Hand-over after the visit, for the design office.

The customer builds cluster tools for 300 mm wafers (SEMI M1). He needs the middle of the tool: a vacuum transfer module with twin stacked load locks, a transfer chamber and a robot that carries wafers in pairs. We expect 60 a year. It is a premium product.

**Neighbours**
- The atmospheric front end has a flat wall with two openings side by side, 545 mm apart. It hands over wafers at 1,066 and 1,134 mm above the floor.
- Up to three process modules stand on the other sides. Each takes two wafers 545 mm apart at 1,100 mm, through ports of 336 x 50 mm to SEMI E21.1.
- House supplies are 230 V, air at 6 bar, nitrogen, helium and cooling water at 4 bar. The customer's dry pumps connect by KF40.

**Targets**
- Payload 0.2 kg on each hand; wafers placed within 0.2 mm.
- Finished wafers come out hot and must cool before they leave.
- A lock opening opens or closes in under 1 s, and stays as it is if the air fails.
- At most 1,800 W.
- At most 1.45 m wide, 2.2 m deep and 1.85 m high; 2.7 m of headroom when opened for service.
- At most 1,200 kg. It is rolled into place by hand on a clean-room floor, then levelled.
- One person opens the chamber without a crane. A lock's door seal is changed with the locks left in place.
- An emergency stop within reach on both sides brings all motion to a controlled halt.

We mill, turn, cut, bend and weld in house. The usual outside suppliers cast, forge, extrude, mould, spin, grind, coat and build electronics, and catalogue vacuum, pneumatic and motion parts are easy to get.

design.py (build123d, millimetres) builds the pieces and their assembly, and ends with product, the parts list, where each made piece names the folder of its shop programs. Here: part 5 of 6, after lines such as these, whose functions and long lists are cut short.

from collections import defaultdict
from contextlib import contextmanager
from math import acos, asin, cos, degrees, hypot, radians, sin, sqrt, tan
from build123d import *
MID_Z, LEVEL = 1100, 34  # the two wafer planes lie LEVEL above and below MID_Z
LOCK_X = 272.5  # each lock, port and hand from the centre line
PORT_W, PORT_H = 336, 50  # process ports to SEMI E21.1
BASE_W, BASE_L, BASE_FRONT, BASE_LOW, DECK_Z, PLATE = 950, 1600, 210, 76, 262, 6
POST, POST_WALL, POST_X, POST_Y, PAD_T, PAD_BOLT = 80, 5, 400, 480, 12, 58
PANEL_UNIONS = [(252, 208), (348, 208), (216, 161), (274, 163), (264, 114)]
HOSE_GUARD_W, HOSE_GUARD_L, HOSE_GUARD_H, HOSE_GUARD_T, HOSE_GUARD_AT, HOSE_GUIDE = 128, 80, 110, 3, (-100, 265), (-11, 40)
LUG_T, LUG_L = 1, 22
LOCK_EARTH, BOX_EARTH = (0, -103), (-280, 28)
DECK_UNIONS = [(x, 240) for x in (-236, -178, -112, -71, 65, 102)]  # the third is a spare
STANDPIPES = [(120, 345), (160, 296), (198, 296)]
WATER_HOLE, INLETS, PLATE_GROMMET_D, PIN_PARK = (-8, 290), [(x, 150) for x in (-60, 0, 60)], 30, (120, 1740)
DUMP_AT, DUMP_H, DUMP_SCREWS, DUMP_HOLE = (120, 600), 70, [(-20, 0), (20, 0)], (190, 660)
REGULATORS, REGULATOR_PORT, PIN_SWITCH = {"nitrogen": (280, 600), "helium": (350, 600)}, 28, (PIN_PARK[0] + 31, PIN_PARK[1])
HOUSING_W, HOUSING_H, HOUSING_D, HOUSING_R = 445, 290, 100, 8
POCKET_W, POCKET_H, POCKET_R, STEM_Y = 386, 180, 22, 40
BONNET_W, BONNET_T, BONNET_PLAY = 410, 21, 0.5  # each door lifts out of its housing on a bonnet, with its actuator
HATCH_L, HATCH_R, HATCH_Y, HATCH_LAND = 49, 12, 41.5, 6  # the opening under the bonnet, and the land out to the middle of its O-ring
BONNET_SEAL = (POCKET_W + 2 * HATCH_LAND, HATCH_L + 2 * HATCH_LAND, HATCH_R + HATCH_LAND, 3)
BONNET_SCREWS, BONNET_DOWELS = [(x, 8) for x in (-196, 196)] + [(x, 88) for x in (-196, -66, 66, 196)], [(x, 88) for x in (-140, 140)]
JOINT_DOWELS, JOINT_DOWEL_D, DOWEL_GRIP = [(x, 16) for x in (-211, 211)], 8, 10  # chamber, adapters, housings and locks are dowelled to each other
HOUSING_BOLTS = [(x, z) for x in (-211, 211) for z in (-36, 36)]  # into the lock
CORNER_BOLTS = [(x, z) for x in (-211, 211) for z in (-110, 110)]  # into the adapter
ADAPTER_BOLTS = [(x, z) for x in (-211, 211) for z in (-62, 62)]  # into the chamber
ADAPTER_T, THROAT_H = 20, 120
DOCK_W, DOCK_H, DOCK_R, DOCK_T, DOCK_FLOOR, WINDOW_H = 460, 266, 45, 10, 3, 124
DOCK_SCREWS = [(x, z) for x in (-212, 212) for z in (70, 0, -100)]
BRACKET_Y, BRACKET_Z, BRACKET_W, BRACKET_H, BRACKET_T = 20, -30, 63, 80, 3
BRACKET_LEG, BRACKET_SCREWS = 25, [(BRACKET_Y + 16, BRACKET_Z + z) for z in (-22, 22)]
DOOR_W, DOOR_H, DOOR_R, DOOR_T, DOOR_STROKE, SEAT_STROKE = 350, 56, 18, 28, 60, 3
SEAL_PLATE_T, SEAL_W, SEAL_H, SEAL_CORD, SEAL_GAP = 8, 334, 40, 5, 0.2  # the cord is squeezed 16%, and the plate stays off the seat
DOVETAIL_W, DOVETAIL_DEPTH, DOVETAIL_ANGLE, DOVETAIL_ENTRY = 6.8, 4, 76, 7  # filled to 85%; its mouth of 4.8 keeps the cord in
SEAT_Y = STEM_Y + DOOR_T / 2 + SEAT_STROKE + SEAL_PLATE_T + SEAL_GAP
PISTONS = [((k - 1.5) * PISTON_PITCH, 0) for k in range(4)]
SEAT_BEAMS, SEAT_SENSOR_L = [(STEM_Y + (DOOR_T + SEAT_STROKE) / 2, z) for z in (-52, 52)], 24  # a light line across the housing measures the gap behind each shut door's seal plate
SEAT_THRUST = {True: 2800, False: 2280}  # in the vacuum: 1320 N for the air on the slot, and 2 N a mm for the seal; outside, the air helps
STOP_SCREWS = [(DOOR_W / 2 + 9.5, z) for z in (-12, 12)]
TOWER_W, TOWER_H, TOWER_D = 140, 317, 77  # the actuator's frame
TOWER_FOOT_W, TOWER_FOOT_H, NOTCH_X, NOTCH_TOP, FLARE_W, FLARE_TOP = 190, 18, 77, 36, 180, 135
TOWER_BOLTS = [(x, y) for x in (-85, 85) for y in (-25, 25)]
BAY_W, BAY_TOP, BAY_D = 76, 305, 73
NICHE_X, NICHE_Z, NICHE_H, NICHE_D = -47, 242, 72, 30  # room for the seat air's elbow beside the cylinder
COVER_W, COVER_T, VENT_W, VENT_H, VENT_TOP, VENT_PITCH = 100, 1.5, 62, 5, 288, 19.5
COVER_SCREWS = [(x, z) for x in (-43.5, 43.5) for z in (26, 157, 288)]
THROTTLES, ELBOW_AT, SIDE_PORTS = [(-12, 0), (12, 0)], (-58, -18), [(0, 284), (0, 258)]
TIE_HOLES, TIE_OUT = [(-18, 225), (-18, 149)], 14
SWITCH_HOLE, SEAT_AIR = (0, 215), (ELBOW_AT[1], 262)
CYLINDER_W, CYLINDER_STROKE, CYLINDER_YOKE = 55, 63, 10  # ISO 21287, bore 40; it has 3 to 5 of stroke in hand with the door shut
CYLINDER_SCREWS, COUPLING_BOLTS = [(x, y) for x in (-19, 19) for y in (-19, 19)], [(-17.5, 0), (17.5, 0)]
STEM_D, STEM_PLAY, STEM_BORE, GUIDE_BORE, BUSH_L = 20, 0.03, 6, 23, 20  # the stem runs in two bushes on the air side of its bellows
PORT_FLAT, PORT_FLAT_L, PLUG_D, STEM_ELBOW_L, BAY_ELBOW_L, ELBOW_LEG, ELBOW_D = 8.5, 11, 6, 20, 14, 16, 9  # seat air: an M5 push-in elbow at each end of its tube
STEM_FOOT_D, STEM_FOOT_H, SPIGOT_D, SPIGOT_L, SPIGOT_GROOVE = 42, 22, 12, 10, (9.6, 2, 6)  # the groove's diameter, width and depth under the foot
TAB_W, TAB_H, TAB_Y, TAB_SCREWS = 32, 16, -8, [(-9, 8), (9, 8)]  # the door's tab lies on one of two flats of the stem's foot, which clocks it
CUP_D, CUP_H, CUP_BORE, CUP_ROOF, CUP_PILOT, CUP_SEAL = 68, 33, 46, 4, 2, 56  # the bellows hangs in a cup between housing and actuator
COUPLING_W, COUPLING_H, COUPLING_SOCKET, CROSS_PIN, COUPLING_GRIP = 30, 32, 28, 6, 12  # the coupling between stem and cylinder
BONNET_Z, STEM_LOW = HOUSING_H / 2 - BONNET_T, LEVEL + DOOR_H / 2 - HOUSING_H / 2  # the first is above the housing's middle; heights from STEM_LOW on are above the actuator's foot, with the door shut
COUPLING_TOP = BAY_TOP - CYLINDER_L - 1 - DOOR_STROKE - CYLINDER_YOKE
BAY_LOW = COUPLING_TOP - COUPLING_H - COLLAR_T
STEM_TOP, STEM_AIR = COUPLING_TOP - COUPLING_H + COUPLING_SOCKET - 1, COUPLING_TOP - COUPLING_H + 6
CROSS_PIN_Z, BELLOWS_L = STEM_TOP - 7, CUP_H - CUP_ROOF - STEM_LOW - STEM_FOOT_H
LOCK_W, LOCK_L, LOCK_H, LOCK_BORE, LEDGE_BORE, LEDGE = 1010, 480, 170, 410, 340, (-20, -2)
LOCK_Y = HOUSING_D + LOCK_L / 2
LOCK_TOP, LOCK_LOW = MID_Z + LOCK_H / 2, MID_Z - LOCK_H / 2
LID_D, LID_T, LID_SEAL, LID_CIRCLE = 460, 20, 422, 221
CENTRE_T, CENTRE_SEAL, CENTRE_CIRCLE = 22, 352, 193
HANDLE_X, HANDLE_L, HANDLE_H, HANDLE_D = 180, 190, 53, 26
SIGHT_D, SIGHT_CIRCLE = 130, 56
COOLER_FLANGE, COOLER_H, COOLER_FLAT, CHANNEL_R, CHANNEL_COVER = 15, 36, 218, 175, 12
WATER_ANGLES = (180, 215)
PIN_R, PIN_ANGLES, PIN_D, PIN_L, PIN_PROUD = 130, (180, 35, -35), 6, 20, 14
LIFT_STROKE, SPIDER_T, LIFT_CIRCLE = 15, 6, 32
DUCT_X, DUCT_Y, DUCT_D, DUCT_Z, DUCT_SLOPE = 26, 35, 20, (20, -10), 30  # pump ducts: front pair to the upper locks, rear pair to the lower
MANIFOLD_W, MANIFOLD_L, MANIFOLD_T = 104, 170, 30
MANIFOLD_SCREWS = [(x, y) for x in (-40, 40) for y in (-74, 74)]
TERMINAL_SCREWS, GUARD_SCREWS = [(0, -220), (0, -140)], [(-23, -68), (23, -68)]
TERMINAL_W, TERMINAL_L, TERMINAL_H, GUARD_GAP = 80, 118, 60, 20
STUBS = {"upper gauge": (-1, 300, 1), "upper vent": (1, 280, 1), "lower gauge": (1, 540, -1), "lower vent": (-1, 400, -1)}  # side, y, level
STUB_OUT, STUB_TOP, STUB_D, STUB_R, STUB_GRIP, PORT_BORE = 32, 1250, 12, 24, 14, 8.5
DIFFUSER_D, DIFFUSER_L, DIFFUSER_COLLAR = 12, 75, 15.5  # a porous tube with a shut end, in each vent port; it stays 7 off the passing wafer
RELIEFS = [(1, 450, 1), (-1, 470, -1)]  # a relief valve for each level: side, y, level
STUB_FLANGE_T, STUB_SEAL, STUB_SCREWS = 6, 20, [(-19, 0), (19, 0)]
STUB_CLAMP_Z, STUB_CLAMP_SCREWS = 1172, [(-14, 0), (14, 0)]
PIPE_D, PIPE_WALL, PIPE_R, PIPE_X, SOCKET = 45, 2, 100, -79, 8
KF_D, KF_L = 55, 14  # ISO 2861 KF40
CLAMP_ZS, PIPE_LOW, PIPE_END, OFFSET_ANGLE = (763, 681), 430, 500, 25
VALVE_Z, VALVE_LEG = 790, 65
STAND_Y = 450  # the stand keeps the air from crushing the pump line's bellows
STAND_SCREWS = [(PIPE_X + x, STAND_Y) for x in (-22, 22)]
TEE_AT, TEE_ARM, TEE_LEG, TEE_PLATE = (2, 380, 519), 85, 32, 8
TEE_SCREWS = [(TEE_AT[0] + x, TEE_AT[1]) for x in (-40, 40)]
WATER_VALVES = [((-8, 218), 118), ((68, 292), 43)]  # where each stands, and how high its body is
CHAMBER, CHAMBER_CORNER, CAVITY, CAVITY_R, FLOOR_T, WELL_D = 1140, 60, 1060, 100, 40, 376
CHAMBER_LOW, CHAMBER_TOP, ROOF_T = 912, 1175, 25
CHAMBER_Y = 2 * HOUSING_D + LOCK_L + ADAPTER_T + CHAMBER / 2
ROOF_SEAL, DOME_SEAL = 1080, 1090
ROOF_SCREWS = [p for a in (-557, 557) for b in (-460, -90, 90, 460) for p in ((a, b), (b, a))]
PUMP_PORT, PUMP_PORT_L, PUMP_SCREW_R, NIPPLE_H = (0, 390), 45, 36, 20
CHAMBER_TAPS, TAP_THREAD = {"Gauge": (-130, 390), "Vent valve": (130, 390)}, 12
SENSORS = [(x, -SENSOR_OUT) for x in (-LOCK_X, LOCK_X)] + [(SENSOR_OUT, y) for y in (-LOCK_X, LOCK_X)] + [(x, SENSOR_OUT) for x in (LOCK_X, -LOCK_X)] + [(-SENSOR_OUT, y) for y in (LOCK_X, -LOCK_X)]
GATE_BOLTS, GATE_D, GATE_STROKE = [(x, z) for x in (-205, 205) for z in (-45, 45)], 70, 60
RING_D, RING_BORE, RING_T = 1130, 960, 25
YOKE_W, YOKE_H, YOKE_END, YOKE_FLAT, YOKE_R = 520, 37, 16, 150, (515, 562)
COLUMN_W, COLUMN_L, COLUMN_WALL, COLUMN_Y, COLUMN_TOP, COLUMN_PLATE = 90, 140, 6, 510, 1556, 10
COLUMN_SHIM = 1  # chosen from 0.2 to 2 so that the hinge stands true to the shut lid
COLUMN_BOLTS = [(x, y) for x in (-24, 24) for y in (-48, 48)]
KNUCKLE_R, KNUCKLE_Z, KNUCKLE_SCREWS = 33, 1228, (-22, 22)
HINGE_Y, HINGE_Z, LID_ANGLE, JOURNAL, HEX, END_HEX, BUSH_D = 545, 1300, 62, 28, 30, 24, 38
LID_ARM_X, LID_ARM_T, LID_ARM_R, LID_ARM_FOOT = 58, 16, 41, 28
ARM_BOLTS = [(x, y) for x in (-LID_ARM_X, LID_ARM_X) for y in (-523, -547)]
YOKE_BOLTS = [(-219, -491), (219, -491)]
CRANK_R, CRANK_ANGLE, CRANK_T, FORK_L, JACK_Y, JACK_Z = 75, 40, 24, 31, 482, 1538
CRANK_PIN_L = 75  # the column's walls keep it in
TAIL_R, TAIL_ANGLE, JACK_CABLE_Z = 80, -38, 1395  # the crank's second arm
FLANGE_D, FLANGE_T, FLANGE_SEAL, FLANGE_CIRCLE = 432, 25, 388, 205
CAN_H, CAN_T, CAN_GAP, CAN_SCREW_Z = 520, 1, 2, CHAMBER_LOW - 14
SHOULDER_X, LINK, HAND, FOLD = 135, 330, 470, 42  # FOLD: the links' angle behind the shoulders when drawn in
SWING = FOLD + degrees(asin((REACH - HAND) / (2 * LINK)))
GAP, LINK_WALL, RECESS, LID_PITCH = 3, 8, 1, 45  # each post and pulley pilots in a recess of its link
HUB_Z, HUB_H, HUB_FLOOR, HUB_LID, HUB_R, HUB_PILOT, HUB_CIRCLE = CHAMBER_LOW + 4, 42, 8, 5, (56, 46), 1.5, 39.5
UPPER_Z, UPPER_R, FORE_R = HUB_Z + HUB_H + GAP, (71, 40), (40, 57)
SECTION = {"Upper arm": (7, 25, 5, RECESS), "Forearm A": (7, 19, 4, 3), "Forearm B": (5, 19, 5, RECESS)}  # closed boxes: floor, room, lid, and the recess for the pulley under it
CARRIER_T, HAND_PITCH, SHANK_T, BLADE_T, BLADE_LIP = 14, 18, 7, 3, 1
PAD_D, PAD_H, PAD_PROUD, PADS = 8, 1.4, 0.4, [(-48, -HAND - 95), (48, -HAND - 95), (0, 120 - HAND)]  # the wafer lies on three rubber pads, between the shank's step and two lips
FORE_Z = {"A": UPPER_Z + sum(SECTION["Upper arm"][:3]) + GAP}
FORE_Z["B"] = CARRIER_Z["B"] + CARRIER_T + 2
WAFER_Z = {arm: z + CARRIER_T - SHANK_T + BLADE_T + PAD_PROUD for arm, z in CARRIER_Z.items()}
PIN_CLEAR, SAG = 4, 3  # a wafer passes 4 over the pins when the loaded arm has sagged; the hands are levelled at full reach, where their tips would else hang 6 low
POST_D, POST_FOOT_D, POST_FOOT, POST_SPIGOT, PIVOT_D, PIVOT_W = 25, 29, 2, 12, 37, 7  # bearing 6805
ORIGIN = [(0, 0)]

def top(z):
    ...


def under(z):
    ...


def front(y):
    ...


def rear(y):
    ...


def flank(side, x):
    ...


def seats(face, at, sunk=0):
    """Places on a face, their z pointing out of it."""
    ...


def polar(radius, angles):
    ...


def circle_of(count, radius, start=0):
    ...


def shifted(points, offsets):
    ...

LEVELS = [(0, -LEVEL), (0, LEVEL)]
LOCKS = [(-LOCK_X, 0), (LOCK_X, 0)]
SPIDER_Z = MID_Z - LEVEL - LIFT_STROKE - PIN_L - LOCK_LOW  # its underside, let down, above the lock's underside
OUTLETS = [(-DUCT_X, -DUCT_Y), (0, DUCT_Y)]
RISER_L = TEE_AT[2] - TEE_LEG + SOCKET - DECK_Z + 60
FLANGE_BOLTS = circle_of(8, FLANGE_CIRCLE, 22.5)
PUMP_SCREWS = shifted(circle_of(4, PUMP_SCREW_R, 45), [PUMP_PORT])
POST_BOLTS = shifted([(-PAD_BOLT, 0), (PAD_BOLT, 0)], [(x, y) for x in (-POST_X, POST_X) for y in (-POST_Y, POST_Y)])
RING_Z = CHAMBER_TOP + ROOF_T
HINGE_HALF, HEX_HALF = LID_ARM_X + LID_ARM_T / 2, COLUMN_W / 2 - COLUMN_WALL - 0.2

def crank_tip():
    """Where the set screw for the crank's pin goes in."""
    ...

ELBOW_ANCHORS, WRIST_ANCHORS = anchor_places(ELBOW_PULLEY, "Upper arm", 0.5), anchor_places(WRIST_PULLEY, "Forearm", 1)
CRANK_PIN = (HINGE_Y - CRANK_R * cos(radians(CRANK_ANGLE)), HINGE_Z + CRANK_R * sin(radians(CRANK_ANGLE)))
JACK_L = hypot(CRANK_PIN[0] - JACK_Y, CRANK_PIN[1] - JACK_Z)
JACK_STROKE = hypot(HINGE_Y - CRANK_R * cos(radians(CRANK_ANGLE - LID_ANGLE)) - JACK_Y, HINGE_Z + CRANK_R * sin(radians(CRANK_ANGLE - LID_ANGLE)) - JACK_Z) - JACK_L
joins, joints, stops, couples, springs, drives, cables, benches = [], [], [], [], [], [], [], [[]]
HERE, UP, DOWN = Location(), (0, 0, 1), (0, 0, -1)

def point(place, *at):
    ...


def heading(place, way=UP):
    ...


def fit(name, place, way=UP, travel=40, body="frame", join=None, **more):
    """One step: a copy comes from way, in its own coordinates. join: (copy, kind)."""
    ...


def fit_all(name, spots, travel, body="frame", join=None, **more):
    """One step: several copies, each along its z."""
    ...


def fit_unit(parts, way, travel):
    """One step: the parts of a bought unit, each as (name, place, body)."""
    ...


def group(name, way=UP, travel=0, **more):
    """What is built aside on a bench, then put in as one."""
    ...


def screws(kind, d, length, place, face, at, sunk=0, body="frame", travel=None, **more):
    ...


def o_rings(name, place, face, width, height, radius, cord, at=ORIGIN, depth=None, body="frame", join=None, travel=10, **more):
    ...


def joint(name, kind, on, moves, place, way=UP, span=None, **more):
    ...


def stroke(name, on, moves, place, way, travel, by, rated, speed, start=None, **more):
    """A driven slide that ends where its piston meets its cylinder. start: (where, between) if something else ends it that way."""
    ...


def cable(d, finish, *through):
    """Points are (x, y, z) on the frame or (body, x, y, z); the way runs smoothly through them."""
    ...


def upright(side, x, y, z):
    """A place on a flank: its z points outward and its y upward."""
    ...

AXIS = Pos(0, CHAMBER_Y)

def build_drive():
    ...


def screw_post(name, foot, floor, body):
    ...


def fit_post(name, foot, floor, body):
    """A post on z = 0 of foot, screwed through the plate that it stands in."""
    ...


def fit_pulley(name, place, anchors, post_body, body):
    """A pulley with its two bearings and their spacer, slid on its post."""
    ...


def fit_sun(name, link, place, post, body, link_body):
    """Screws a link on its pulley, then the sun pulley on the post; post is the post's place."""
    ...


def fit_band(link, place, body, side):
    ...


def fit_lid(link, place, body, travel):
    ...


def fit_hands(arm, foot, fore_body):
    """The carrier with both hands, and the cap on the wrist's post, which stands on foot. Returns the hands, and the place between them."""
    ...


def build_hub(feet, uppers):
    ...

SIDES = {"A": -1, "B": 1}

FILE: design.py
def build_arms():
    feet = {arm: AXIS * Pos(side * SHOULDER_X, 0, HUB_Z + HUB_FLOOR - RECESS) * Rot(0, 0, 90 + 90 * side) for arm, side in SIDES.items()}
    uppers = {arm: AXIS * Pos(side * SHOULDER_X, 0, UPPER_Z) * Rot(0, 0, 90 - side * (90 - FOLD)) for arm, side in SIDES.items()}
    elbows = {arm: upper * Pos(LINK, 0, SECTION["Upper arm"][0] - RECESS) for arm, upper in uppers.items()}
    fores = {arm: uppers[arm] * Pos(LINK, 0, FORE_Z[arm] - UPPER_Z) * Rot(0, 0, side * (180 - 2 * FOLD)) for arm, side in SIDES.items()}
    build_hub(feet, uppers)
    for arm, upper in uppers.items():
        body = f"upper arm {arm}"
        with group(body, UP, 240):
            fit("Upper arm", upper, body=body)
            fit_post(f"Elbow {arm}", elbows[arm], SECTION["Upper arm"][0], body)
        sun = fit_sun("Shoulder sun", "Upper arm", upper, feet[arm], "hub", body)
        pulley = fit_pulley(f"Elbow {arm}", Location(elbows[arm].position, fores[arm].orientation) * Pos(0, 0, POST_FOOT) * Rot(0, 0, 180), ELBOW_ANCHORS, body, f"forearm {arm}")
        band = fit_band("Upper arm", upper, body, SIDES[arm])
        couples.append({"follows": f"elbow {arm}", "drive": f"shoulder {arm}", "between": [pulley, sun], "belt": band, "ratio": -2})  # the sun stands on the hub, so it turns backward as seen from the arm
        fit_lid("Upper arm", upper, body, 110)
    tools = []
    for arm, side in SIDES.items():
        upper, fore, link, upper_body, fore_body, hand_body = uppers[arm], fores[arm], f"Forearm {arm}", f"upper arm {arm}", f"forearm {arm}", f"hand {arm}"
        floor, room, lid, _ = SECTION[link]
        flip = Rot(0, 90 + 90 * side, 0)  # B's wrist hangs from its lid
        foot = fore * Pos(LINK, 0, floor - RECESS if arm == "A" else floor + room + RECESS) * flip
        wrist = Pos(foot.position) * flip * Pos(0, 0, POST_FOOT)
        if arm == "A":
            with group(fore_body, UP, 200):
                fit(link, fore, body=fore_body)
                fit_post("Wrist", foot, floor, fore_body)
            sun = fit_sun("Elbow sun", link, fore, elbows[arm], upper_body, fore_body)
            pulley, band = fit_pulley("Wrist", wrist, WRIST_ANCHORS, fore_body, hand_body), fit_band(link, fore, fore_body, side)
            fit_lid(link, fore, fore_body, 40)
            hands, level = fit_hands(arm, foot, fore_body)
            for k, (x, _) in enumerate(LOCKS):
                wafer = fit("Wafer", level * Pos(x, -HAND, BLADE_T + PAD_PROUD), body=hand_body)
                joins.extend([wafer, f"Hand pad-{len(PADS) * k + n}", "rests"] for n in range(1, len(PADS) + 1))
        else:
            with group(fore_body, UP, 150):
                fit(link, fore, body=fore_body)
                with group("hanging wrist", UP, 50):
                    fit("Wrist post", foot, body=fore_body)
                    pulley = fit_pulley("Wrist", wrist, WRIST_ANCHORS, fore_body, hand_body)
                hands, level = fit_hands(arm, foot, fore_body)
            sun, band = fit_sun("Elbow sun", link, fore, elbows[arm], upper_body, fore_body), fit_band(link, fore, fore_body, side)
            fit_lid(link, fore, fore_body, 40)
            screw_post("Wrist", foot, lid, fore_body)
        couples.append({"follows": f"wrist {arm}", "drive": f"elbow {arm}", "between": [pulley, sun], "belt": band, "ratio": -0.5})  # this sun stands on the upper arm
        level_of, way = {"A": "upper", "B": "lower"}[arm], (0, 0, -side)  # each joint but the elbow counts towards the locks
        doors = {f"{level_of} {lock} inner {what}": travel for lock in ("left", "right") for what, travel in (("seat", SEAT_STROKE), ("door", DOOR_STROKE))}
        joint(f"reach {arm}", "hinge", "hub", f"shaft {arm}", AXIS * Pos(0, 0, HUB_Z), way, (0, round(SWING, 1)), after={**doors, "lift": PASS_Z[arm]})
        joint(f"shoulder {arm}", "hinge", "hub", upper_body, upper, way)
        joint(f"elbow {arm}", "hinge", upper_body, fore_body, fore, way)
        joint(f"wrist {arm}", "hinge", fore_body, hand_body, Pos(wrist.position), way)
        tools += [{"on": hand, "at": point(level, x, -HAND, BLADE_T + PAD_PROUD), "payload_kg": 0.2} for hand, (x, _) in zip(hands, LOCKS)]
    return tools


PASS_Z = {arm: round(MID_Z - side * LEVEL + PIN_CLEAR + SAG - WAFER_Z[arm], 1) for arm, side in SIDES.items()}  # the lift at which each arm's wafers clear the pins

def build_chamber():
    chamber, ports = AXIS * Pos(0, 0, CHAMBER_LOW), AXIS * Pos(0, 0, MID_Z)
    with group("chamber", UP, 700):
        fit("Chamber", chamber)
        with group("robot drive", DOWN, 80):
            build_drive()
        screws("Screw", 8, 40, chamber, under(-FLANGE_T), FLANGE_BOLTS)
        fit("Drive can", AXIS * Pos(0, 0, CAN_SCREW_Z + 10), DOWN, 700)
        for face in (front(-FLANGE_D / 2 - CAN_T), flank(-1, FLANGE_D / 2 + CAN_T), flank(1, FLANGE_D / 2 + CAN_T)):
            screws("Button screw", 4, 8, AXIS, face, [(0, CAN_SCREW_Z)])
        port = fit("Pump port", chamber * Pos(*PUMP_PORT), DOWN)
        screws("Screw", 6, 20, chamber, under(-10), PUMP_SCREWS)
        valve = chamber * Pos(*PUMP_PORT, -PUMP_PORT_L - VALVE_LEG)  # its rear port takes the hose of the chamber's own pump
        fit_clamp(valve * Pos(0, 0, VALVE_LEG) * Rot(0, 0, 90), port, fit("Angle valve", valve, DOWN, 20))
        for name, at in CHAMBER_TAPS.items():
            adapter = fit("Tube adapter", chamber * seats(under(0), [at])[0], travel=20)
            fit(name, chamber * seats(under(-NIPPLE_H), [at])[0], travel=20, join=(adapter, "crimp"))
        fit_all("Wafer sensor", [chamber * s for s in seats(under(0), SENSORS)], 20)
    screws("Screw", 12, 30, chamber, under(-PAD_T), POST_BOLTS)
    tools = build_arms()
    o_rings("Roof ring", AXIS, top(CHAMBER_TOP), ROOF_SEAL, ROOF_SEAL, CAVITY_R + 10, 4)
    fit("Chamber roof", AXIS * Pos(0, 0, CHAMBER_TOP))
    screws("Screw", 8, 30, AXIS, top(RING_Z), ROOF_SCREWS, 9)
    o_rings("Dome ring", AXIS, top(RING_Z), DOME_SEAL, DOME_SEAL, DOME_SEAL / 2, 5)
    for side, turn in (("right", 90), ("rear", 180), ("left", 270)):
        for k, (x, _) in enumerate(LOCKS, 1):
            at, name = ports * Rot(0, 0, turn) * Pos(x, -CHAMBER / 2), f"{side} gate {k}"
            by = fit_unit([("Process valve", at), ("Process gate", at, name)], heading(at, (0, -1, 0)), 30)
            screws("Screw", 8, 80, at, front(-GATE_D), GATE_BOLTS, 9)
            stroke(name, "frame", name, at * Pos(0, -GATE_D / 2), DOWN, GATE_STROKE, by, 1000, 120)
    for x, _ in LOCKS:
        at = ports * Pos(x, -CHAMBER / 2 - ADAPTER_T)
        with group(f"adapter {x}", (0, -1, 0), 30):
            adapter = fit("Valve adapter", at, (0, -1, 0))
            fit_all("Adapter dowel", [at * s for s in seats(front(0), JOINT_DOWELS, ADAPTER_T + DOWEL_GRIP)], 40, join=(adapter, "press"))
            o_rings("Pocket ring", at, front(0), POCKET_W + 10, POCKET_H + 10, POCKET_R + 5, 3)
            o_rings("Throat ring", at, rear(ADAPTER_T), PORT_W + 14, THROAT_H + 14, POCKET_R + 7, 3)
        screws("Screw", 8, 30, at, front(0), ADAPTER_BOLTS, 9)
    return tools


def valve_place(x, inner):
    return Pos(x, 2 * HOUSING_D + LOCK_L, MID_Z) * Rot(0, 0, 180) if inner else Pos(x, 0, MID_Z)


def tower_place(x, inner, level):
    """Every actuator's cover looks to the front."""
    return Pos(x, point(valve_place(x, inner), 0, STEM_Y, 0)[1], MID_Z) * Rot(0, 90 - 90 * level, 0) * Pos(0, 0, HOUSING_H / 2)


def door_place(x, inner, level):
    return valve_place(x, inner) * Rot(0, 90 - 90 * level, 0) * Pos(0, STEM_Y, LEVEL)


def door_name(x, inner, level):
    return f"{'upper' if level > 0 else 'lower'} {'right' if x > 0 else 'left'} {'inner' if inner else 'outer'}"


def build_door(name, door):
    """With its four pistons and its seal plate; returns a cylinder with its piston, and the plate."""
    door_body, seat_body, plate = f"{name} door", f"{name} seat", door * Pos(0, DOOR_T / 2 + SEAT_STROKE)
    with group(door_body, heading(door, DOWN), TAB_H + 5):
        blade = fit("Door", door, body=door_body)
        pairs = [fit_unit([("Seat cylinder", door * s, door_body), ("Seat piston", door * s, seat_body)], heading(door * s), 25) for s in seats(rear(DOOR_T / 2), PISTONS)]
        joins.extend([pair[0], blade, "press"] for pair in pairs)
        face = fit("Seal plate", plate, (0, 1, 0), 10, seat_body)
        screws("Sealing screw", 6, 16, plate, rear(SEAL_PLATE_T), PISTONS, body=seat_body)
        o_rings("Door seal", plate, rear(SEAL_PLATE_T), SEAL_W, SEAL_H, SEAL_H / 2, SEAL_CORD, depth=DOVETAIL_DEPTH, body=seat_body)
    return pairs[0], face


def build_actuator(name, tower, inward):
    """Guide and cylinder lie in the air; only the stem's foot and the bellows are in the door's pocket. inward: the flank towards the column. Returns the drive, and the stop of the shut door."""
    body, at = f"{name} door", lambda z: tower * Pos(0, 0, z)
    frame = fit("Actuator frame", tower)
    fit("Stem bush", at(CUP_H), DOWN, 30, join=(frame, "press"))
    bush = fit("Stop bush", at(BAY_LOW - BUSH_L), path=[heading(tower, (0, 0, 30)), heading(tower, (0, -TOWER_D, 0))], join=(frame, "press"))
    fit("Passage plug", tower * seats(flank(-1, TOWER_W / 2), [SEAT_AIR], 6)[0], travel=10, join=(frame, "press"))
    fit("Bay elbow", tower * seats(flank(1, NICHE_X), [SEAT_AIR])[0] * Rot(0, 0, -90), path=[heading(tower, (12, 0, 0)), heading(tower, (0, -TOWER_D, 0))])
    with group(f"{name} cylinder", path=[heading(tower, (0, -TOWER_D, 0))]):
        by = fit_unit([("Door cylinder", at(BAY_TOP)), ("Door piston", at(BAY_TOP), body)], UP, 10)
        coupling = fit("Stem coupling", at(COUPLING_TOP), DOWN, 20, body)
        screws("Screw", 6, 20, at(COUPLING_TOP), under(-COUPLING_GRIP), COUPLING_BOLTS, body=body, travel=COUPLING_H + 10)
    screws("Screw", 6, 16, tower, top(TOWER_H), CYLINDER_SCREWS, 6.5)
    with group(f"{name} stem", heading(tower, DOWN), STEM_TOP + 10):
        stem = fit("Door stem", at(STEM_LOW), body=body)
        fit("Bore plug", at(STEM_AIR + 4), travel=30, body=body, join=(stem, "press"))
        root, width, sunk = SPIGOT_GROOVE
        o_rings("Stem ring", at(STEM_LOW), top(width / 2 - sunk - 0.75), root + 1.5, root + 1.5, root / 2 + 0.75, 1.5, depth=0, body=body, in_place="opened")
        bellows, _ = fit_unit([("Stem bellows", at(STEM_LOW + STEM_FOOT_H), body), ("Stem cup", tower)], heading(tower), STEM_TOP - STEM_LOW)
        joins.append([bellows, stem, "weld"])
    springs.append({"copy": bellows, "from": ["frame", point(at(CUP_H - CUP_ROOF))], "to": [body, point(at(STEM_LOW + STEM_FOOT_H))]})
    fit("Stem pin", tower * seats(front(COUPLING_W / 2), [(0, CROSS_PIN_Z)])[0], travel=60, body=body, join=(coupling, "press"))
    fit("Stem elbow", tower * seats(front(-PORT_FLAT), [(0, STEM_AIR)])[0] * Rot(0, 0, 180), body=body)
    o_rings("Foot ring", tower, under(-CUP_PILOT), CUP_SEAL, CUP_SEAL, CUP_SEAL / 2, 3, travel=SPIGOT_L - STEM_LOW + 5)
    fit("Actuator cover", tower * Pos(0, -TOWER_D / 2), (0, -1, 0), 10)
    screws("Button screw", 4, 8, tower, front(-TOWER_D / 2 - COVER_T), COVER_SCREWS)
    fit_all("Throttle", [tower * s for s in seats(top(TOWER_H), THROTTLES)], 12)
    fit("Air elbow", tower * Pos(*ELBOW_AT, TOWER_H), travel=12)
    fit_all("Air fitting", [tower * s for s in seats(flank(inward, TOWER_W / 2), SIDE_PORTS)], 12)
    fit_all("Tie mount", [tower * s for s in seats(flank(inward, TOWER_W / 2), TIE_HOLES)], 12, join=(frame, "press"))
    return by, [coupling, bush]


def build_valve(x, inner):
    """A housing with an upper and a lower door. Each door moves on its stem; shut, it backs on the stops while four pistons press its seal plate on the seat.
    Door, actuator and bonnet go in as one, and six screws free them again with the housing in its place."""
    valve, outward = valve_place(x, inner), 1 if (x > 0) != inner else -1
    housing = fit("Valve housing", valve)
    for turn in (0, 180):
        fit("Door stop", valve * Rot(0, turn, 0), (0, -1, 0), SEAT_Y + 5)
        screws("Sealing screw", 6, 50, valve * Rot(0, turn, 0), rear(HOUSING_D), STOP_SCREWS)
    for level in (1, -1):
        name, door, tower = door_name(x, inner, level), door_place(x, inner, level), tower_place(x, inner, level)
        door_body, seat_body, bonnet = f"{name} door", f"{name} seat", valve * Rot(0, 90 - 90 * level, 0) * Pos(0, 0, BONNET_Z)
        fit_all("Joint dowel", [bonnet * s for s in seats(top(0), BONNET_DOWELS, DOWEL_GRIP)], 20, join=(housing, "press"))
        with group(f"{name} actuator", heading(tower), HOUSING_H / 2):
            by, shut = build_actuator(name, tower, -level if x > 0 else level)
            fit("Valve bonnet", bonnet, DOWN, SPIGOT_L - STEM_LOW + 5)
            screws("Screw", 8, 30, tower, top(TOWER_FOOT_H), TOWER_BOLTS, travel=FLARE_TOP - 20)  # tightened in the housing, with the door shut on feelers at both stops
            o_rings("Bonnet ring", bonnet, under(0), *BONNET_SEAL, [(0, HATCH_Y)], travel=-STEM_LOW)
            pair, plate = build_door(name, door)
            screws("Flush screw", 5, 16, door * Pos(0, 0, DOOR_H / 2), front(-DOOR_T / 2), TAB_SCREWS, body=door_body)
        screws("Screw", 6, 25, bonnet, top(BONNET_T), BONNET_SCREWS, 6.5)
        seated = (-SEAL_GAP, [plate, housing])
        stroke(seat_body, door_body, seat_body, door * Pos(0, DOOR_T / 2), (0, -1, 0), SEAT_STROKE, pair, SEAT_THRUST[inner], 30, seated)
        stroke(door_body, "frame", door_body, tower, UP, DOOR_STROKE, by, 630, 120, (0, shut), after={seat_body: SEAT_STROKE})
    for name, side in (("Seat sensor", outward), ("Seat reflector", -outward)):
        fit_all(name, [valve * s for s in seats(flank(side, HOUSING_W / 2), SEAT_BEAMS)], TAP_THREAD + 2)
    o_rings("Slot ring", valve, rear(HOUSING_D), SEAL_W, SEAL_H, SEAL_H / 2, 3, LEVELS)


def fit_clamp(place, *flanges):
    """Two halves round the flanges that meet at place."""
    halves = [place * Rot(0, 0, turn) for turn in (0, 180)]
    for half in halves:
        clamp = fit("KF clamp", half, (0, 1, 0), 30)
        joins.extend([clamp, flange, "clamp"] for flange in flanges)
    for half in halves:
        screws("Screw", 5, 16, half, rear(8.5), [(40, 0)])


def cooler_place(x):
    return Pos(x, LOCK_Y, LOCK_LOW) * Rot(0, 0, 180 * (x < 0))


def build_locks():
    lock = Pos(0, LOCK_Y, MID_Z)
    with group("locks", (0, -1, 0), 60):
        block = fit("Lock body", lock)
        for face in (front(-LOCK_L / 2), rear(LOCK_L / 2)):
            fit_all("Joint dowel", [lock * s for s in seats(face, shifted(JOINT_DOWELS, LOCKS), DOWEL_GRIP)], 20, join=(block, "press"))
        fit_all("Earth lug", [lock * s for s in seats(under(-LOCK_H / 2), [LOCK_EARTH])], 10)
        screws("Button screw", 5, 8, lock, under(-LOCK_H / 2 - LUG_T), [LOCK_EARTH])
        for x, _ in LOCKS:
            with group(f"inner valve {x}", (0, 1, 0), 30):
                build_valve(x, True)
            screws("Screw", 8, 110, valve_place(x, True), front(0), HOUSING_BOLTS, 9)
    for x, _ in LOCKS:
        screws("Screw", 8, 110, valve_place(x, True), rear(HOUSING_D), CORNER_BOLTS, 9)
    for (x, _), side in zip(LOCKS, ("left", "right")):
        centre, lid = lock * Pos(x, 0, LEDGE[1]), Pos(x, LOCK_Y, LOCK_TOP)
        with group(f"{side} centre plate", UP, 100):
            fit("Centre plate", centre)
            fit_all("Wafer pin", [centre * s for s in seats(top(CENTRE_T), polar(PIN_R, PIN_ANGLES))], 10)
            o_rings("Centre ring", centre, under(0), CENTRE_SEAL, CENTRE_SEAL, CENTRE_SEAL / 2, 3)
        screws("Screw", 6, 25, centre, top(CENTRE_T), circle_of(6, CENTRE_CIRCLE, 30), 6.5, travel=100)
        with group(f"{side} lock lid", UP, 70):
            fit("Lock lid", lid)
            o_rings("Lock ring", lid, under(0), LID_SEAL, LID_SEAL, LID_SEAL / 2, 3)
            fit("Sight glass", lid * Pos(0, 0, LID_T))
            screws("Screw", 6, 20, lid, top(LID_T + 10), circle_of(4, SIGHT_CIRCLE, 45))
            for u in (-HANDLE_X, HANDLE_X):
                fit("Handle", lid * Pos(u, 0, LID_T))
                screws("Screw", 6, 30, lid, top(LID_T + 20), [(u, -HANDLE_L / 2), (u, HANDLE_L / 2)], travel=70)
        screws("Screw", 6, 25, lid, top(LID_T), circle_of(6, LID_CIRCLE), 6.5)
        cooler, body = cooler_place(x), f"{side} wafer lift"
        low = cooler * Pos(0, 0, -COOLER_FLANGE)
        o_rings("Lock ring", cooler, under(0), LID_SEAL, LID_SEAL, LID_SEAL / 2, 3)
        with group(f"{side} cooling plate", DOWN, 60):
            plate = fit("Cooling plate", cooler)
            fit("Channel cover", low, DOWN, 20, join=(plate, "stir"))
            o_rings("Lift ring", low, under(0), 36, 36, 18, 3)
            by = fit_unit([("Lift cylinder", low), ("Lift rod", low, body)], DOWN, 50)
            screws("Screw", 6, 20, low, under(-10), circle_of(4, LIFT_CIRCLE, 45))
            fit("Lift spider", cooler * Pos(0, 0, SPIDER_Z), body=body)
            screws("Flush screw", 6, 16, cooler, top(SPIDER_Z + SPIDER_T), ORIGIN, body=body, travel=40)
            fit_all("Wafer pin", [cooler * s for s in seats(top(SPIDER_Z + SPIDER_T), polar(PIN_R, PIN_ANGLES))], 30, body)
            fit_all("Drop pipe" if x > 0 else "Hose union", [low * s for s in seats(under(0), polar(CHANNEL_R, WATER_ANGLES))], 16)
        screws("Screw", 6, 25, low, under(0), circle_of(6, LID_CIRCLE, 30), path=[[0, 0, -345], [0, -700, 0]])
        stroke(body, "frame", body, low, UP, LIFT_STROKE, by, 190, 15)
    for use, (side, y, level) in STUBS.items():
        at = Pos(side * LOCK_W / 2, y, MID_Z + level * LEVEL) * Rot(0, 0, 90 - 90 * side)
        flange = at * Rot(0, 0, 90) * Rot(90, 0, 0)
        if "vent" in use:
            fit("Diffuser", flange, travel=DIFFUSER_L + 5)
        with group(f"{use} stub", (side, 0, 0), 20):
            tube = fit("Upper stub" if level > 0 else "Lower stub", at)
            fit("Stub flange", flange, DOWN, 20, join=(tube, "weld"))
            o_rings("Stub ring", flange, under(0), STUB_SEAL, STUB_SEAL, STUB_SEAL / 2, 3)
        screws("Screw", 6, 16, flange, top(STUB_FLANGE_T), STUB_SCREWS, travel=50)
        clamp = at * Pos(0, 0, STUB_CLAMP_Z - MID_Z - level * LEVEL)
        fit("Stub clamp", clamp, travel=110)
        screws("Screw", 6, 50, clamp, flank(1, STUB_OUT + 10), STUB_CLAMP_SCREWS)
        fit("Gauge" if "gauge" in use else "Vent valve", Pos(side * (LOCK_W / 2 + STUB_OUT), y, STUB_TOP), travel=20, join=(tube, "crimp"))
    for side, y, level in RELIEFS:
        fit("Relief valve", upright(side, LOCK_W / 2, y, MID_Z + level * LEVEL), travel=20)


def build_terminal():
    lock = Pos(0, LOCK_Y, MID_Z)
    terminal = lock * Pos(0, sum(y for _, y in TERMINAL_SCREWS) / 2, -LOCK_H / 2)
    fit("Valve terminal", terminal, DOWN)
    screws("Screw", 6, 70, lock, under(-LOCK_H / 2 - TERMINAL_H), TERMINAL_SCREWS)
    fit_all("Guard spacer", [lock * s for s in seats(front(-LOCK_L / 2), GUARD_SCREWS)], 20)
    fit("Terminal guard", lock * Pos(0, -LOCK_L / 2 - GUARD_GAP), (0, -1, 0))
    screws("Button screw", 5, 30, lock, front(-LOCK_L / 2 - GUARD_GAP - 2), GUARD_SCREWS)


def build_front():
    for x, _ in LOCKS:
        valve, side = valve_place(x, False), 1 if x > 0 else -1
        with group(f"outer valve {x}", (0, -1, 0), 30):
            build_valve(x, False)
        screws("Screw", 8, 110, valve, front(0), HOUSING_BOLTS, 9)
        frame = fit("Docking frame", valve, (0, -1, 0))
        screws("Button screw", 5, 10, valve, front(-DOCK_FLOOR), DOCK_SCREWS, travel=22)
        fit("Docking gasket", valve * Pos(0, -DOCK_T), (0, -1, 0), join=(frame, "glue"))
        fit("Side bracket", valve * Pos(side * HOUSING_W / 2, BRACKET_Y, BRACKET_Z) * Rot(0, 90 - 90 * side, 0), (1, 0, 0))
        screws("Button screw", 5, 10, valve, flank(side, HOUSING_W / 2 + BRACKET_T), BRACKET_SCREWS)


def build_pump_line():
    """Each level of the locks has its own angle valve; two hoses bring both to the tee over the pump port."""
    manifold, line = Pos(0, LOCK_Y, LOCK_LOW), Pos(PIPE_X, LOCK_Y - DUCT_Y)
    valve = Pos(OUTLETS[1][0], LOCK_Y + OUTLETS[1][1], VALVE_Z)
    with group("pump manifold", path=[[0, 0, -20], [0, -500, 0]]):
        block = fit("Pump manifold", manifold)
        pipe = fit("Offset pipe", manifold * Pos(*OUTLETS[0], SOCKET - MANIFOLD_T), DOWN, 20, join=(block, "weld"))
        left = fit("KF flange", line * Pos(0, 0, CLAMP_ZS[0]), DOWN, 20, join=(pipe, "weld"))
        pipe = fit("Pump nipple", valve * Pos(0, 0, VALVE_LEG + KF_L - SOCKET), DOWN, 20, join=(block, "weld"))
        middle = fit("KF flange", valve * Pos(0, 0, VALVE_LEG), DOWN, 20, join=(pipe, "weld"))
        o_rings("Duct ring", manifold, top(0), 2 * DUCT_X + 38, 44, 22, 3, [(0, -DUCT_Y), (0, DUCT_Y)])
        fit_clamp(valve * Pos(0, 0, VALVE_LEG) * Rot(0, 0, 90), middle, fit("Angle valve", valve, DOWN, 20))
        bellows = fit("Pump bellows", line * Pos(0, 0, CLAMP_ZS[1]), DOWN, 20)
        fit_clamp(line * Pos(0, 0, CLAMP_ZS[0]), left, bellows)
    for at in MANIFOLD_SCREWS:
        screws("Screw", 6, 40, manifold, under(-MANIFOLD_T), [at])
    end = Pos(PIPE_X, PIPE_END, PIPE_LOW) * Rot(90, 0, 0)
    with group("pump pipe", (-1, 0, 0), 600):
        pipe = fit("Pump pipe", line * Pos(0, 0, CLAMP_ZS[1] - KF_L + SOCKET))
        fit("Pipe stand", Pos(PIPE_X, STAND_Y, DECK_Z), (0, 1, 0), 80, join=(pipe, "clamp"))
        upper, lower = [fit("KF flange", at, DOWN, 20, join=(pipe, "weld")) for at in (line * Pos(0, 0, CLAMP_ZS[1]) * Rot(180, 0, 0), end)]
        fit_clamp(end, lower, fit("Angle valve", Pos(PIPE_X, PIPE_END + VALVE_LEG, PIPE_LOW) * Rot(0, -90, 0) * Rot(0, 0, 180), (0, -1, 0), 20))
    fit_clamp(line * Pos(0, 0, CLAMP_ZS[1]), bellows, upper)
    screws("Screw", 6, 16, HERE, under(DECK_Z - PLATE), STAND_SCREWS)


def build_foreline():
    tee = Pos(*TEE_AT)
    with group("foreline", UP, 80):
        fitting = fit("Tee", tee)
        for side in (-1, 1):
            arm = tee * Rot(0, 90 * side, 0)
            pipe = fit("Header pipe", arm * Pos(0, 0, TEE_LEG - SOCKET), travel=20, join=(fitting, "weld"))
            fit("KF flange", arm * Pos(0, 0, TEE_ARM) * Rot(180, 0, 0), DOWN, 20, join=(pipe, "weld"))
        pipe = fit("Riser pipe", tee * Pos(0, 0, SOCKET - TEE_LEG - RISER_L), DOWN, 20, join=(fitting, "weld"))
        fit("Riser plate", Pos(*TEE_AT[:2], DECK_Z), DOWN, 80, join=(pipe, "weld"))
        fit("KF flange", tee * Pos(0, 0, 2 * SOCKET - TEE_LEG - RISER_L - KF_L), DOWN, 20, join=(pipe, "weld"))
    screws("Screw", 6, 16, HERE, top(DECK_Z + TEE_PLATE), TEE_SCREWS, path=[[0, 0, 20], [0, 100, 0], [0, 0, 400]])


def build_lid():
    """A self-locking jack in the column pushes the crank down, and the hinge shaft lifts the lid by its two arms."""
    ring_top, column = AXIS * Pos(0, 0, RING_Z + RING_T), Pos(0, COLUMN_Y, LOCK_TOP + COLUMN_SHIM)
    hinge = Pos(0, HINGE_Y, HINGE_Z) * Rot(0, 90, 0)
    lean = Rot(degrees(asin((CRANK_PIN[0] - JACK_Y) / JACK_L)), 0, 0)
    jack, pin = Pos(0, JACK_Y, JACK_Z) * lean, Pos(0, *CRANK_PIN) * lean
    with group("lid", UP, 100):
        lid_ring = fit("Lid ring", AXIS * Pos(0, 0, RING_Z), body="lid")
        fit("Lid dome", ring_top, body="lid", join=(lid_ring, "weld"))
        fit("Lid yoke", ring_top, body="lid")
        screws("Screw", 8, 25, ring_top, top(10), YOKE_BOLTS, body="lid", travel=50)
    fit("Column shim", column * Pos(0, 0, -COLUMN_SHIM))
    with group("column", UP, 90):
        plate = fit("Column plate", column)
        tube = fit("Column", column * Pos(0, 0, COLUMN_PLATE), join=(plate, "weld"))
        fit("Plate grommet", seats(rear(COLUMN_Y + COLUMN_L / 2), [(0, JACK_CABLE_Z)])[0], travel=14)
        fit("Column knuckle", Pos(0, COLUMN_Y - COLUMN_L / 2, KNUCKLE_Z), (0, -1, 0))
        screws("Screw", 5, 30, Pos(0, COLUMN_Y - COLUMN_L / 2, KNUCKLE_Z), front(-24), [(x, 0) for x in KNUCKLE_SCREWS], travel=42)
    screws("Screw", 10, 30, column, top(COLUMN_PLATE), COLUMN_BOLTS, travel=COLUMN_TOP - LOCK_TOP + 30)
    with group("jack", UP, COLUMN_TOP - HINGE_Z + 40):
        by = fit_unit([("Lid jack", jack, "jack"), ("Jack rod", pin, "jack rod")], UP, 10)
        fit("Lid crank", hinge, (1, 0, 0), 40, "lid")
        fit("Crank pin", pin * Rot(0, 90, 0) * Pos(0, 0, -CRANK_PIN_L / 2), travel=CRANK_PIN_L, body="lid")
        fit("Pin screw", hinge * crank_tip().location * Pos(0, 0, -1), travel=12, body="lid")
    fit("Jack pin", jack * Rot(0, 90, 0) * Pos(0, 0, -COLUMN_W / 2), travel=COLUMN_W + 5, join=(tube, "press"))
    fit("Hinge shaft", hinge, travel=120, body="lid")
    fit("Crank screw", hinge * seats(rear(HEX / 2 + 10), ORIGIN)[0], travel=30, body="lid")
    for side in (-1, 1):
        end = Pos(0, HINGE_Y, HINGE_Z) * Rot(0, 90 * side, 0)
        fit("Hinge bush", end * Pos(0, 0, COLUMN_W / 2) * Rot(0, 0, 90 + 90 * side), join=(tube, "press"))
        fit("Lid arm", Pos(side * LID_ARM_X, HINGE_Y, HINGE_Z), (side, 0, 0), 20, "lid")
        fit("End washer", end * Pos(0, 0, HINGE_HALF), travel=10, body="lid")
        screws("Screw", 8, 16, end, top(HINGE_HALF + 3), ORIGIN, body="lid")
    screws("Screw", 8, 80, ring_top, top(YOKE_H + LID_ARM_FOOT), ARM_BOLTS, body="lid")
    fit("Column cap", Pos(0, COLUMN_Y, COLUMN_TOP), travel=10, join=(tube, "press"))
    joint("lid", "hinge", "frame", "lid", hinge, span=(0, LID_ANGLE))
    joint("jack swing", "hinge", "frame", "jack", jack, (1, 0, 0), (-6, 6))
    stroke("lid jack", "jack", "jack rod", pin, DOWN, JACK_STROKE, by, 10000, 2.5)
    return {"between": ["jack rod", "lid"], "at": point(pin), "axis": [1, 0, 0]}


BLUE, GREEN, CLEAR_TUBE, RED, PALE, GREY, EARTH = (f"{colour} plastic" for colour in ("#1464dc", "#0f7850", "#e1e6ee", "#c8283c", "#8ca5c8", "#5a6270", "#b4c828"))
BLACK, BRAID = "black rubber", "stainless steel"
PACK = [(3, 3, 3), (-3, -3, 3), (3, -3, -3), (-3, 3, -3)]  # how the members of a bundle lie about its middle


def bundle(trunk, *members):
    """Each member is (diameter, finish, its own first points); from there on they run side by side."""
    for (d, finish, head), aside in zip(members, PACK):
        *way, end = [Vector(p) + Vector(aside) for p in trunk]
        run = (Vector(trunk[-1]) - Vector(trunk[-2])).normalized()
        cable(d, finish, *head, *map(tuple, way), tuple(end - run * run.dot(Vector(aside))))


def lay_seat_tube(x, inner, level):
    """From the elbow in the niche to the one on the hollow stem; it bows beside the cylinder as the door opens."""
    tower, body, lane = tower_place(x, inner, level), f"{door_name(x, inner, level)} door", 5 - BAY_W / 2
    niche, mouth, stem = NICHE_X + BAY_ELBOW_L - ELBOW_D / 2, SEAT_AIR[1] - ELBOW_LEG, ELBOW_D / 2 - PORT_FLAT - STEM_ELBOW_L
    way = [(niche, SEAT_AIR[0], mouth + 8), (niche, SEAT_AIR[0], mouth), (lane - 1, SEAT_AIR[0] + 4, mouth - 28), (lane, 2, mouth - 62)]
    end = [(lane + 1, stem / 2, STEM_AIR + 46), (lane + 4, stem + 2, STEM_AIR + 14), (-ELBOW_LEG, stem, STEM_AIR), (8 - ELBOW_LEG, stem, STEM_AIR)]
    cable(4, CLEAR_TUBE, *[point(tower, *p) for p in way], *[(body, *point(tower, *p)) for p in end])


def lay_seat_sensors(side, inner):
    """Down the housing's flank, and under the locks to the terminal's input block."""
    x = side * (LOCK_X + HOUSING_W / 2 + SEAT_SENSOR_L)
    for k, (depth, rise) in enumerate(SEAT_BEAMS):
        y, z, low = point(valve_place(side * LOCK_X, inner), 0, depth, 0)[1], MID_Z + rise, 968 - 5 * k - 10 * inner
        way = [(x + side * 14, y - 14, z - 8), (x + side * 8, y - 26, z - 44), (side * 496, 545, low + 12), (side * 478, 300, low), (side * 440, 160, low)] if inner else \
              [(x + side * 14, y + 14, z - 8), (x + side * 4, y + 30 + 6 * k, z - 44), (side * 496, 118, low + 12), (side * 440, 132, low)]
        cable(3, GREY, (x, y, z), (x + side * 6, y, z), *way, (side * 270, 128, low), (side * TERMINAL_W / 2, 186 + 4 * k + 8 * inner, 964))

def lay_air_lines():
    """Two tubes for each door's cylinder, one for its seat pistons, and its switches' cable."""
    front_of_lock = lambda x: [(1.5 * x, 90, 1186), (x, 89, 1120), (x, 89, 1030), (x, 88, 1000), (x, 101, 980)]
    trunks = {(-1, False, 1): [(-165, 82, 1325), (-104, 116, 1256), (-44, 114, 1218), *front_of_lock(-11)],
              (1, False, 1): [(150, 82, 1320), (70, 116, 1256), (28, 108, 1214), *front_of_lock(11)],
              (-1, True, 1): [(-160, 620, 1392), (-100, 530, 1441), (-68, 460, 1541), (-52, 426, 1566), (-46, 408, 1474), (-7, 380, 1343), (10, 300, 1241), (4, 125, 1212), *front_of_lock(-3)],
              (1, True, 1): [(172, 610, 1335), (152, 420, 1250), (135, 260, 1250), (55, 190, 1260), (14, 120, 1224), *front_of_lock(3)],
              (-1, False, -1): [(-168, 62, 866), (-106, 62, 897), (-30, 74, 915), (14, 108, 925), (16, 112, 955)],
              (1, False, -1): [(164, 70, 855), (109, 100, 875), (52, 128, 885), (20, 140, 925), (20, 140, 955)],
              (-1, True, -1): [(-160, 630, 880), (-165, 520, 900), (-160, 300, 900), (-90, 215, 900), (-22, 185, 925), (-20, 185, 955)],
              (1, True, -1): [(155, 630, 880), (80, 520, 920), (62, 300, 925), (40, 215, 905), (20, 188, 925), (20, 188, 955)]}
    for (side, inner, level), trunk in trunks.items():
        tower, s = tower_place(side * LOCK_X, inner, level), -side * level
        here = lambda *points: [tuple(point(tower, *p)) for p in points]
        loop = lambda z: here(*[(s * x, y, z + rise) for x, y, rise in ((94, 0, 0), (118, 0, 6), (134, -6, 30), (114, -14, 52), (90, -18, 34))])
        over = [(-26, -17, 364), (-12, 4, 372), (12, 22, 366), (50, 0, 340), (84, -24, 305)] if s > 0 else [(-26, -12, 366), (-58, 8, 390), (-90, 14, 358), (-58, 18, 326), (-28, 20, 358), (-58, 0, 392), (-88, -24, 345)]
        tied = [(s * (TOWER_W / 2 + TIE_OUT), y, z + rise) for (y, z), rise in zip((TIE_HOLES[0], TIE_HOLES[1], TIE_HOLES[1]), (4, 20, 0))]
        bundle(here(*tied) + trunk, (6, BLUE, loop(SIDE_PORTS[1][1])), (6, GREEN, loop(SIDE_PORTS[0][1])), (4, CLEAR_TUBE, here((ELBOW_AT[0] + 18, ELBOW_AT[1], 356), *over)))
        bundle(here((s * 94, 18, 165)) + [(x, y + 1, z - 7) for x, y, z in trunk[:-1]] + trunk[-1:], (4, BLACK, here(*[(s * x, 0, SWITCH_HOLE[1]) for x in (CYLINDER_W / 2, 50, 76)])))
        for k, ((_, z), colour) in enumerate(zip(SIDE_PORTS, (GREEN, BLUE))):  # on from each union, behind the frame, to its throttle
            x, y = s * THROTTLES[1 - k][0], 52 + 7 * k
            cable(6, colour, *here((s * 87, 18, z), (s * 84, 40, z + 2), (s * 55, y, z + 16), (x + s * 8, y + 4, 318), (x, 44, TOWER_H + 19), (x, 22, TOWER_H + 20)))
        lay_seat_tube(side * LOCK_X, inner, level)
        if level > 0:
            lay_seat_sensors(side, inner)
    lift = lambda side, z: [(side * LOCK_X - 26, LOCK_Y, z), (side * LOCK_X - 55, LOCK_Y - 6, z - 4)]
    for side, trunk in ((-1, [(-417, 260, 780), (-457, 170, 773), (-471, 100, 729), (-444, 60, 676), (-366, 22, 622), (-303, 12, 612), (-225, 10, 612), (-186, 10, 650), (-184, 14, 792), (-165, 36, 872),
                              (-106, 46, 910), (-30, 60, 928), (-12, 100, 930), (-12, 112, 955)]), (1, [(185, 280, 860), (160, 190, 870), (70, 165, 895), (20, 164, 925), (20, 164, 955)])):
        bundle(trunk, (6, BLUE, lift(side, 875)), (6, GREEN, lift(side, 835)), (3, GREY, lift(side, 855)))
    cable(6, RED, (22, 300, 812), (40, 270, 800), (52, 215, 830), (42, 160, 910), (38, 152, 955))
    cable(6, RED, (-57, 640, 452), (-20, 600, 520), (-30, 460, 620), (-15, 320, 671), (29, 250, 707), (46, 200, 807), (36, 176, 920), (36, 176, 955))
    for head in ([(71, 218, 407), (97, 216, 413)], [(135, 262, 335), (137, 238, 343)]):  # to the two water valves
        cable(6, PALE, *head, (178, 180, 455), (176, 110, 560), (168, 92, 780), (140, 105, 855), (70, 125, 900), (34, 126, 930), (34, 126, 955))
    for side, turns in ((1, (90, 180)), (-1, (270, 180))):  # one sheathed cable to each process valve: two air tubes and its switches' wires
        gates = [AXIS * Rot(0, 0, turn) * Pos(x, -(CHAMBER + GATE_D) / 2, MID_Z - 474) for turn, x in ((turns[0], LOCK_X), (turns[0], -LOCK_X), (turns[1], -side * LOCK_X))]
        home = [(66, 480, 895), (64, 300, 895), (36, 250, 945), (24, 219, 975)] if side > 0 else [(-178, 440, 875), (-178, 300, 875), (-90, 240, 940), (-24, 219, 975)]
        for k, gate in enumerate(gates):
            way = [point(gate, 0, y, z) for y, z in ((29, 0), (70, 10), (140, 120))] + [(side * 290, 1500, 870)] * (k == 2) + [(side * 290, 960, 870), (side * 140, 740, 870), (side * 135, 560, 875), *home]
            cable(10, GREY, *[(x, y, z - 11 * k * (0 < n < len(way) - 1)) for n, (x, y, z) in enumerate(way)])
    gauge, vent = ((x, CHAMBER_Y + y) for x, y in CHAMBER_TAPS.values())  # to the chamber's gauge, vent valve and pump valve
    hung, pump = CHAMBER_LOW - NIPPLE_H, (PUMP_PORT[0], CHAMBER_Y + PUMP_PORT[1] - 104, CHAMBER_LOW - PUMP_PORT_L - VALVE_LEG)
    for k, (finish, head) in enumerate(((BLACK, [(gauge[0] - 22, gauge[1], hung - 50), (-200, gauge[1] - 30, hung - 48)]), (RED, [pump, (-20, pump[1] - 24, pump[2]), (-150, 1510, 815)]),
                                        (BLUE, [(*vent, hung - 46), (vent[0] - 14, vent[1], hung - 110), (0, 1630, 735), (-170, 1580, 780)]))):
        cable(4, finish, *head, *[(x, y, z - 5 * k) for x, y, z in ((-265, 1400, 835), (-265, 960, 835), (-130, 740, 835), (-122, 560, 850), (-60, 470, 900), (-14, 450, 935))], (-60 + 5 * k, 400, 940), (-66, 300, 945), (-14 + 5 * k, 219, 965))
    for use, (side, y, _) in STUBS.items():
        x = side * (LOCK_W / 2 + STUB_OUT)
        head = [(x, y + 18, STUB_TOP + 50), (x, y + 40, STUB_TOP + 42)] if "gauge" in use else [(x, y + 6, STUB_TOP + 43), (x, y + 40, STUB_TOP + 36)]
        cable(4, BLACK if "gauge" in use else BLUE, *head, (x + side * 12, y + 50, 1180), (x - side * 8, y - 20, 1010), (side * 470, 160, 975), (side * 270, 135, 975), (side * TERMINAL_W / 2, 150 + y / 20, 990))


def lay_hoses():
    low = lambda at, shank: [(*at, DECK_Z - shank), (*at, DECK_Z - shank - 14), (at[0], at[1] + 6, DECK_Z - shank - 36)]
    panel = lambda k: [(PANEL_UNIONS[k][0], BASE_FRONT + y, PANEL_UNIONS[k][1]) for y in (22, 55)]
    # Pumping: each angle valve to its end of the tee
    cable(30, BRAID, (0, 440, VALVE_Z), (0, 480, 788), (40, 550, 730), (135, 530, 600), (190, 450, 530), (150, 388, 519), (TEE_AT[0] + TEE_ARM, *TEE_AT[1:]))
    cable(30, BRAID, (PIPE_X - VALVE_LEG, 565, PIPE_LOW), (-190, 562, 433), (-250, 495, 470), (-215, 405, 510), (-140, 380, 519), (TEE_AT[0] - TEE_ARM, *TEE_AT[1:]))
    # Air through the dump valve to the terminal, nitrogen and helium through their regulators to the vent valves
    dump = lambda x, y: (DUMP_AT[0] + x, DUMP_AT[1] + y, DECK_Z - PLATE - 50)
    cable(8, CLEAR_TUBE, *panel(0), (190, 420, 200), dump(0, -80), dump(0, -34))
    cable(8, CLEAR_TUBE, dump(-42, 0), dump(-80, -6), (-60, 480, 150), (-100, 320, 135), (-172, 256, 145), *low(DECK_UNIONS[1], 56)[::-1])
    cable(8, CLEAR_TUBE, (*DECK_UNIONS[1], 362), (-180, 236, 480), (-150, 215, 700), (-70, 160, 870), (-24, 150, 925), (-22, 150, 955))
    port = lambda gas, way: [(REGULATORS[gas][0], REGULATORS[gas][1] + way * y, DECK_Z - PLATE - REGULATOR_PORT) for y in (34, 60)]  # outward
    cable(8, BRAID, *panel(1), (315, 400, 196), *port("nitrogen", -1)[::-1])
    cable(8, BRAID, *port("nitrogen", 1), (256, 696, 214), (228, 660, 196), (226, 560, 184), (214, 380, 172), *low(STANDPIPES[2], 24)[::-1])
    cable(8, BRAID, *port("nitrogen", 1), (280, 725, 196), (262, 790, 170), (250, 1100, 170), (135, 1350, 262), (170, 1560, 600), (140, 1590, 830), (CHAMBER_TAPS["Vent valve"][0], 1632, CHAMBER_LOW - NIPPLE_H - 8))
    cable(12, BRAID, (*STANDPIPES[2], 562), (210, 305, 605), (280, 350, 640), (400, 385, 720), (525, 395, 950), (540, 385, 1150), (537, 352, 1242), (537, 308, STUB_TOP + 8))
    cable(8, BRAID, *panel(2), (290, 370, 150), (345, 470, 200), *port("helium", -1)[::-1])
    cable(8, BRAID, *port("helium", 1), (345, 700, 190), (325, 670, 138), (270, 520, 118), (120, 320, 118), (-150, 285, 130), *low(DECK_UNIONS[0], 56)[::-1])
    cable(12, BRAID, (*DECK_UNIONS[0], 362), (-242, 240, 405), (-285, 244, 432), (-345, 252, 425), (-410, 280, 473), (-435, 335, 560), (-530, 470, 850), (-545, 512, 1120), (-537, 472, 1240), (-537, STUBS["lower vent"][1] + 28, STUB_TOP + 8))
    # Cooling water: in through the supply valve to both plates, back through the return valve
    cable(10, BRAID, *panel(3), (170, 285, 175), *low(DECK_UNIONS[4], 24)[::-1])
    cable(10, BRAID, (*DECK_UNIONS[4], 302), (58, 236, 326), (27, 222, 332))
    cable(10, BRAID, (-8, 244, 325), (-8, 278, 310), (*WATER_HOLE, 259), (*WATER_HOLE, 220), (60, 335, 195), *low(STANDPIPES[0], 24)[::-1])
    guide = [(*shifted([HOSE_GUIDE], [HOSE_GUARD_AT])[0], DECK_Z + HOSE_GUARD_H + z) for z in (-24, 0, 24)]
    cable(12, BRAID, (-20, 244, 325), (-30, 282, 320), (-76, 305, 314), *guide, (-124, 302, 480), (-150, 320, 590), (-150, 362, 760), (-102, 344, 860), (-97.5, LOCK_Y, 900))
    cable(12, BRAID, (*DECK_UNIONS[3], 362), (-76, 238, 420), (-120, 243, 520), (-172, 330, 640), (-160, 420, 780), (-130, 440, 860), (-129, 440, 900))
    cable(12, BRAID, (*STANDPIPES[0], 562), (130, 346, 602), (190, 354, 632), (300, 372, 622), (335, 402, 562), (262, 415, 540), (160, 385, 580), (102, 348, 645), (97.5, LOCK_Y, 700))
    cable(12, BRAID, (*STANDPIPES[1], 562), (168, 294, 600), (215, 285, 628), (295, 285, 622), (340, 278, 560), (280, 262, 505), (190, 250, 545), (134, 242, 640), (129, 240, 700))
    for start in (low(DECK_UNIONS[3], 56) + [(10, 255, 160)], low(STANDPIPES[1], 24) + [(132, 265, 180)]):
        cable(10, BRAID, *start, *low(DECK_UNIONS[5], 24)[::-1])
    cable(10, BRAID, (*DECK_UNIONS[5], 302), (108, 252, 300), (112, 276, 290), (89, 290, 292))
    cable(10, BRAID, *low(WATER_VALVES[1][0], 0), (130, 330, 140), *panel(4)[::-1])
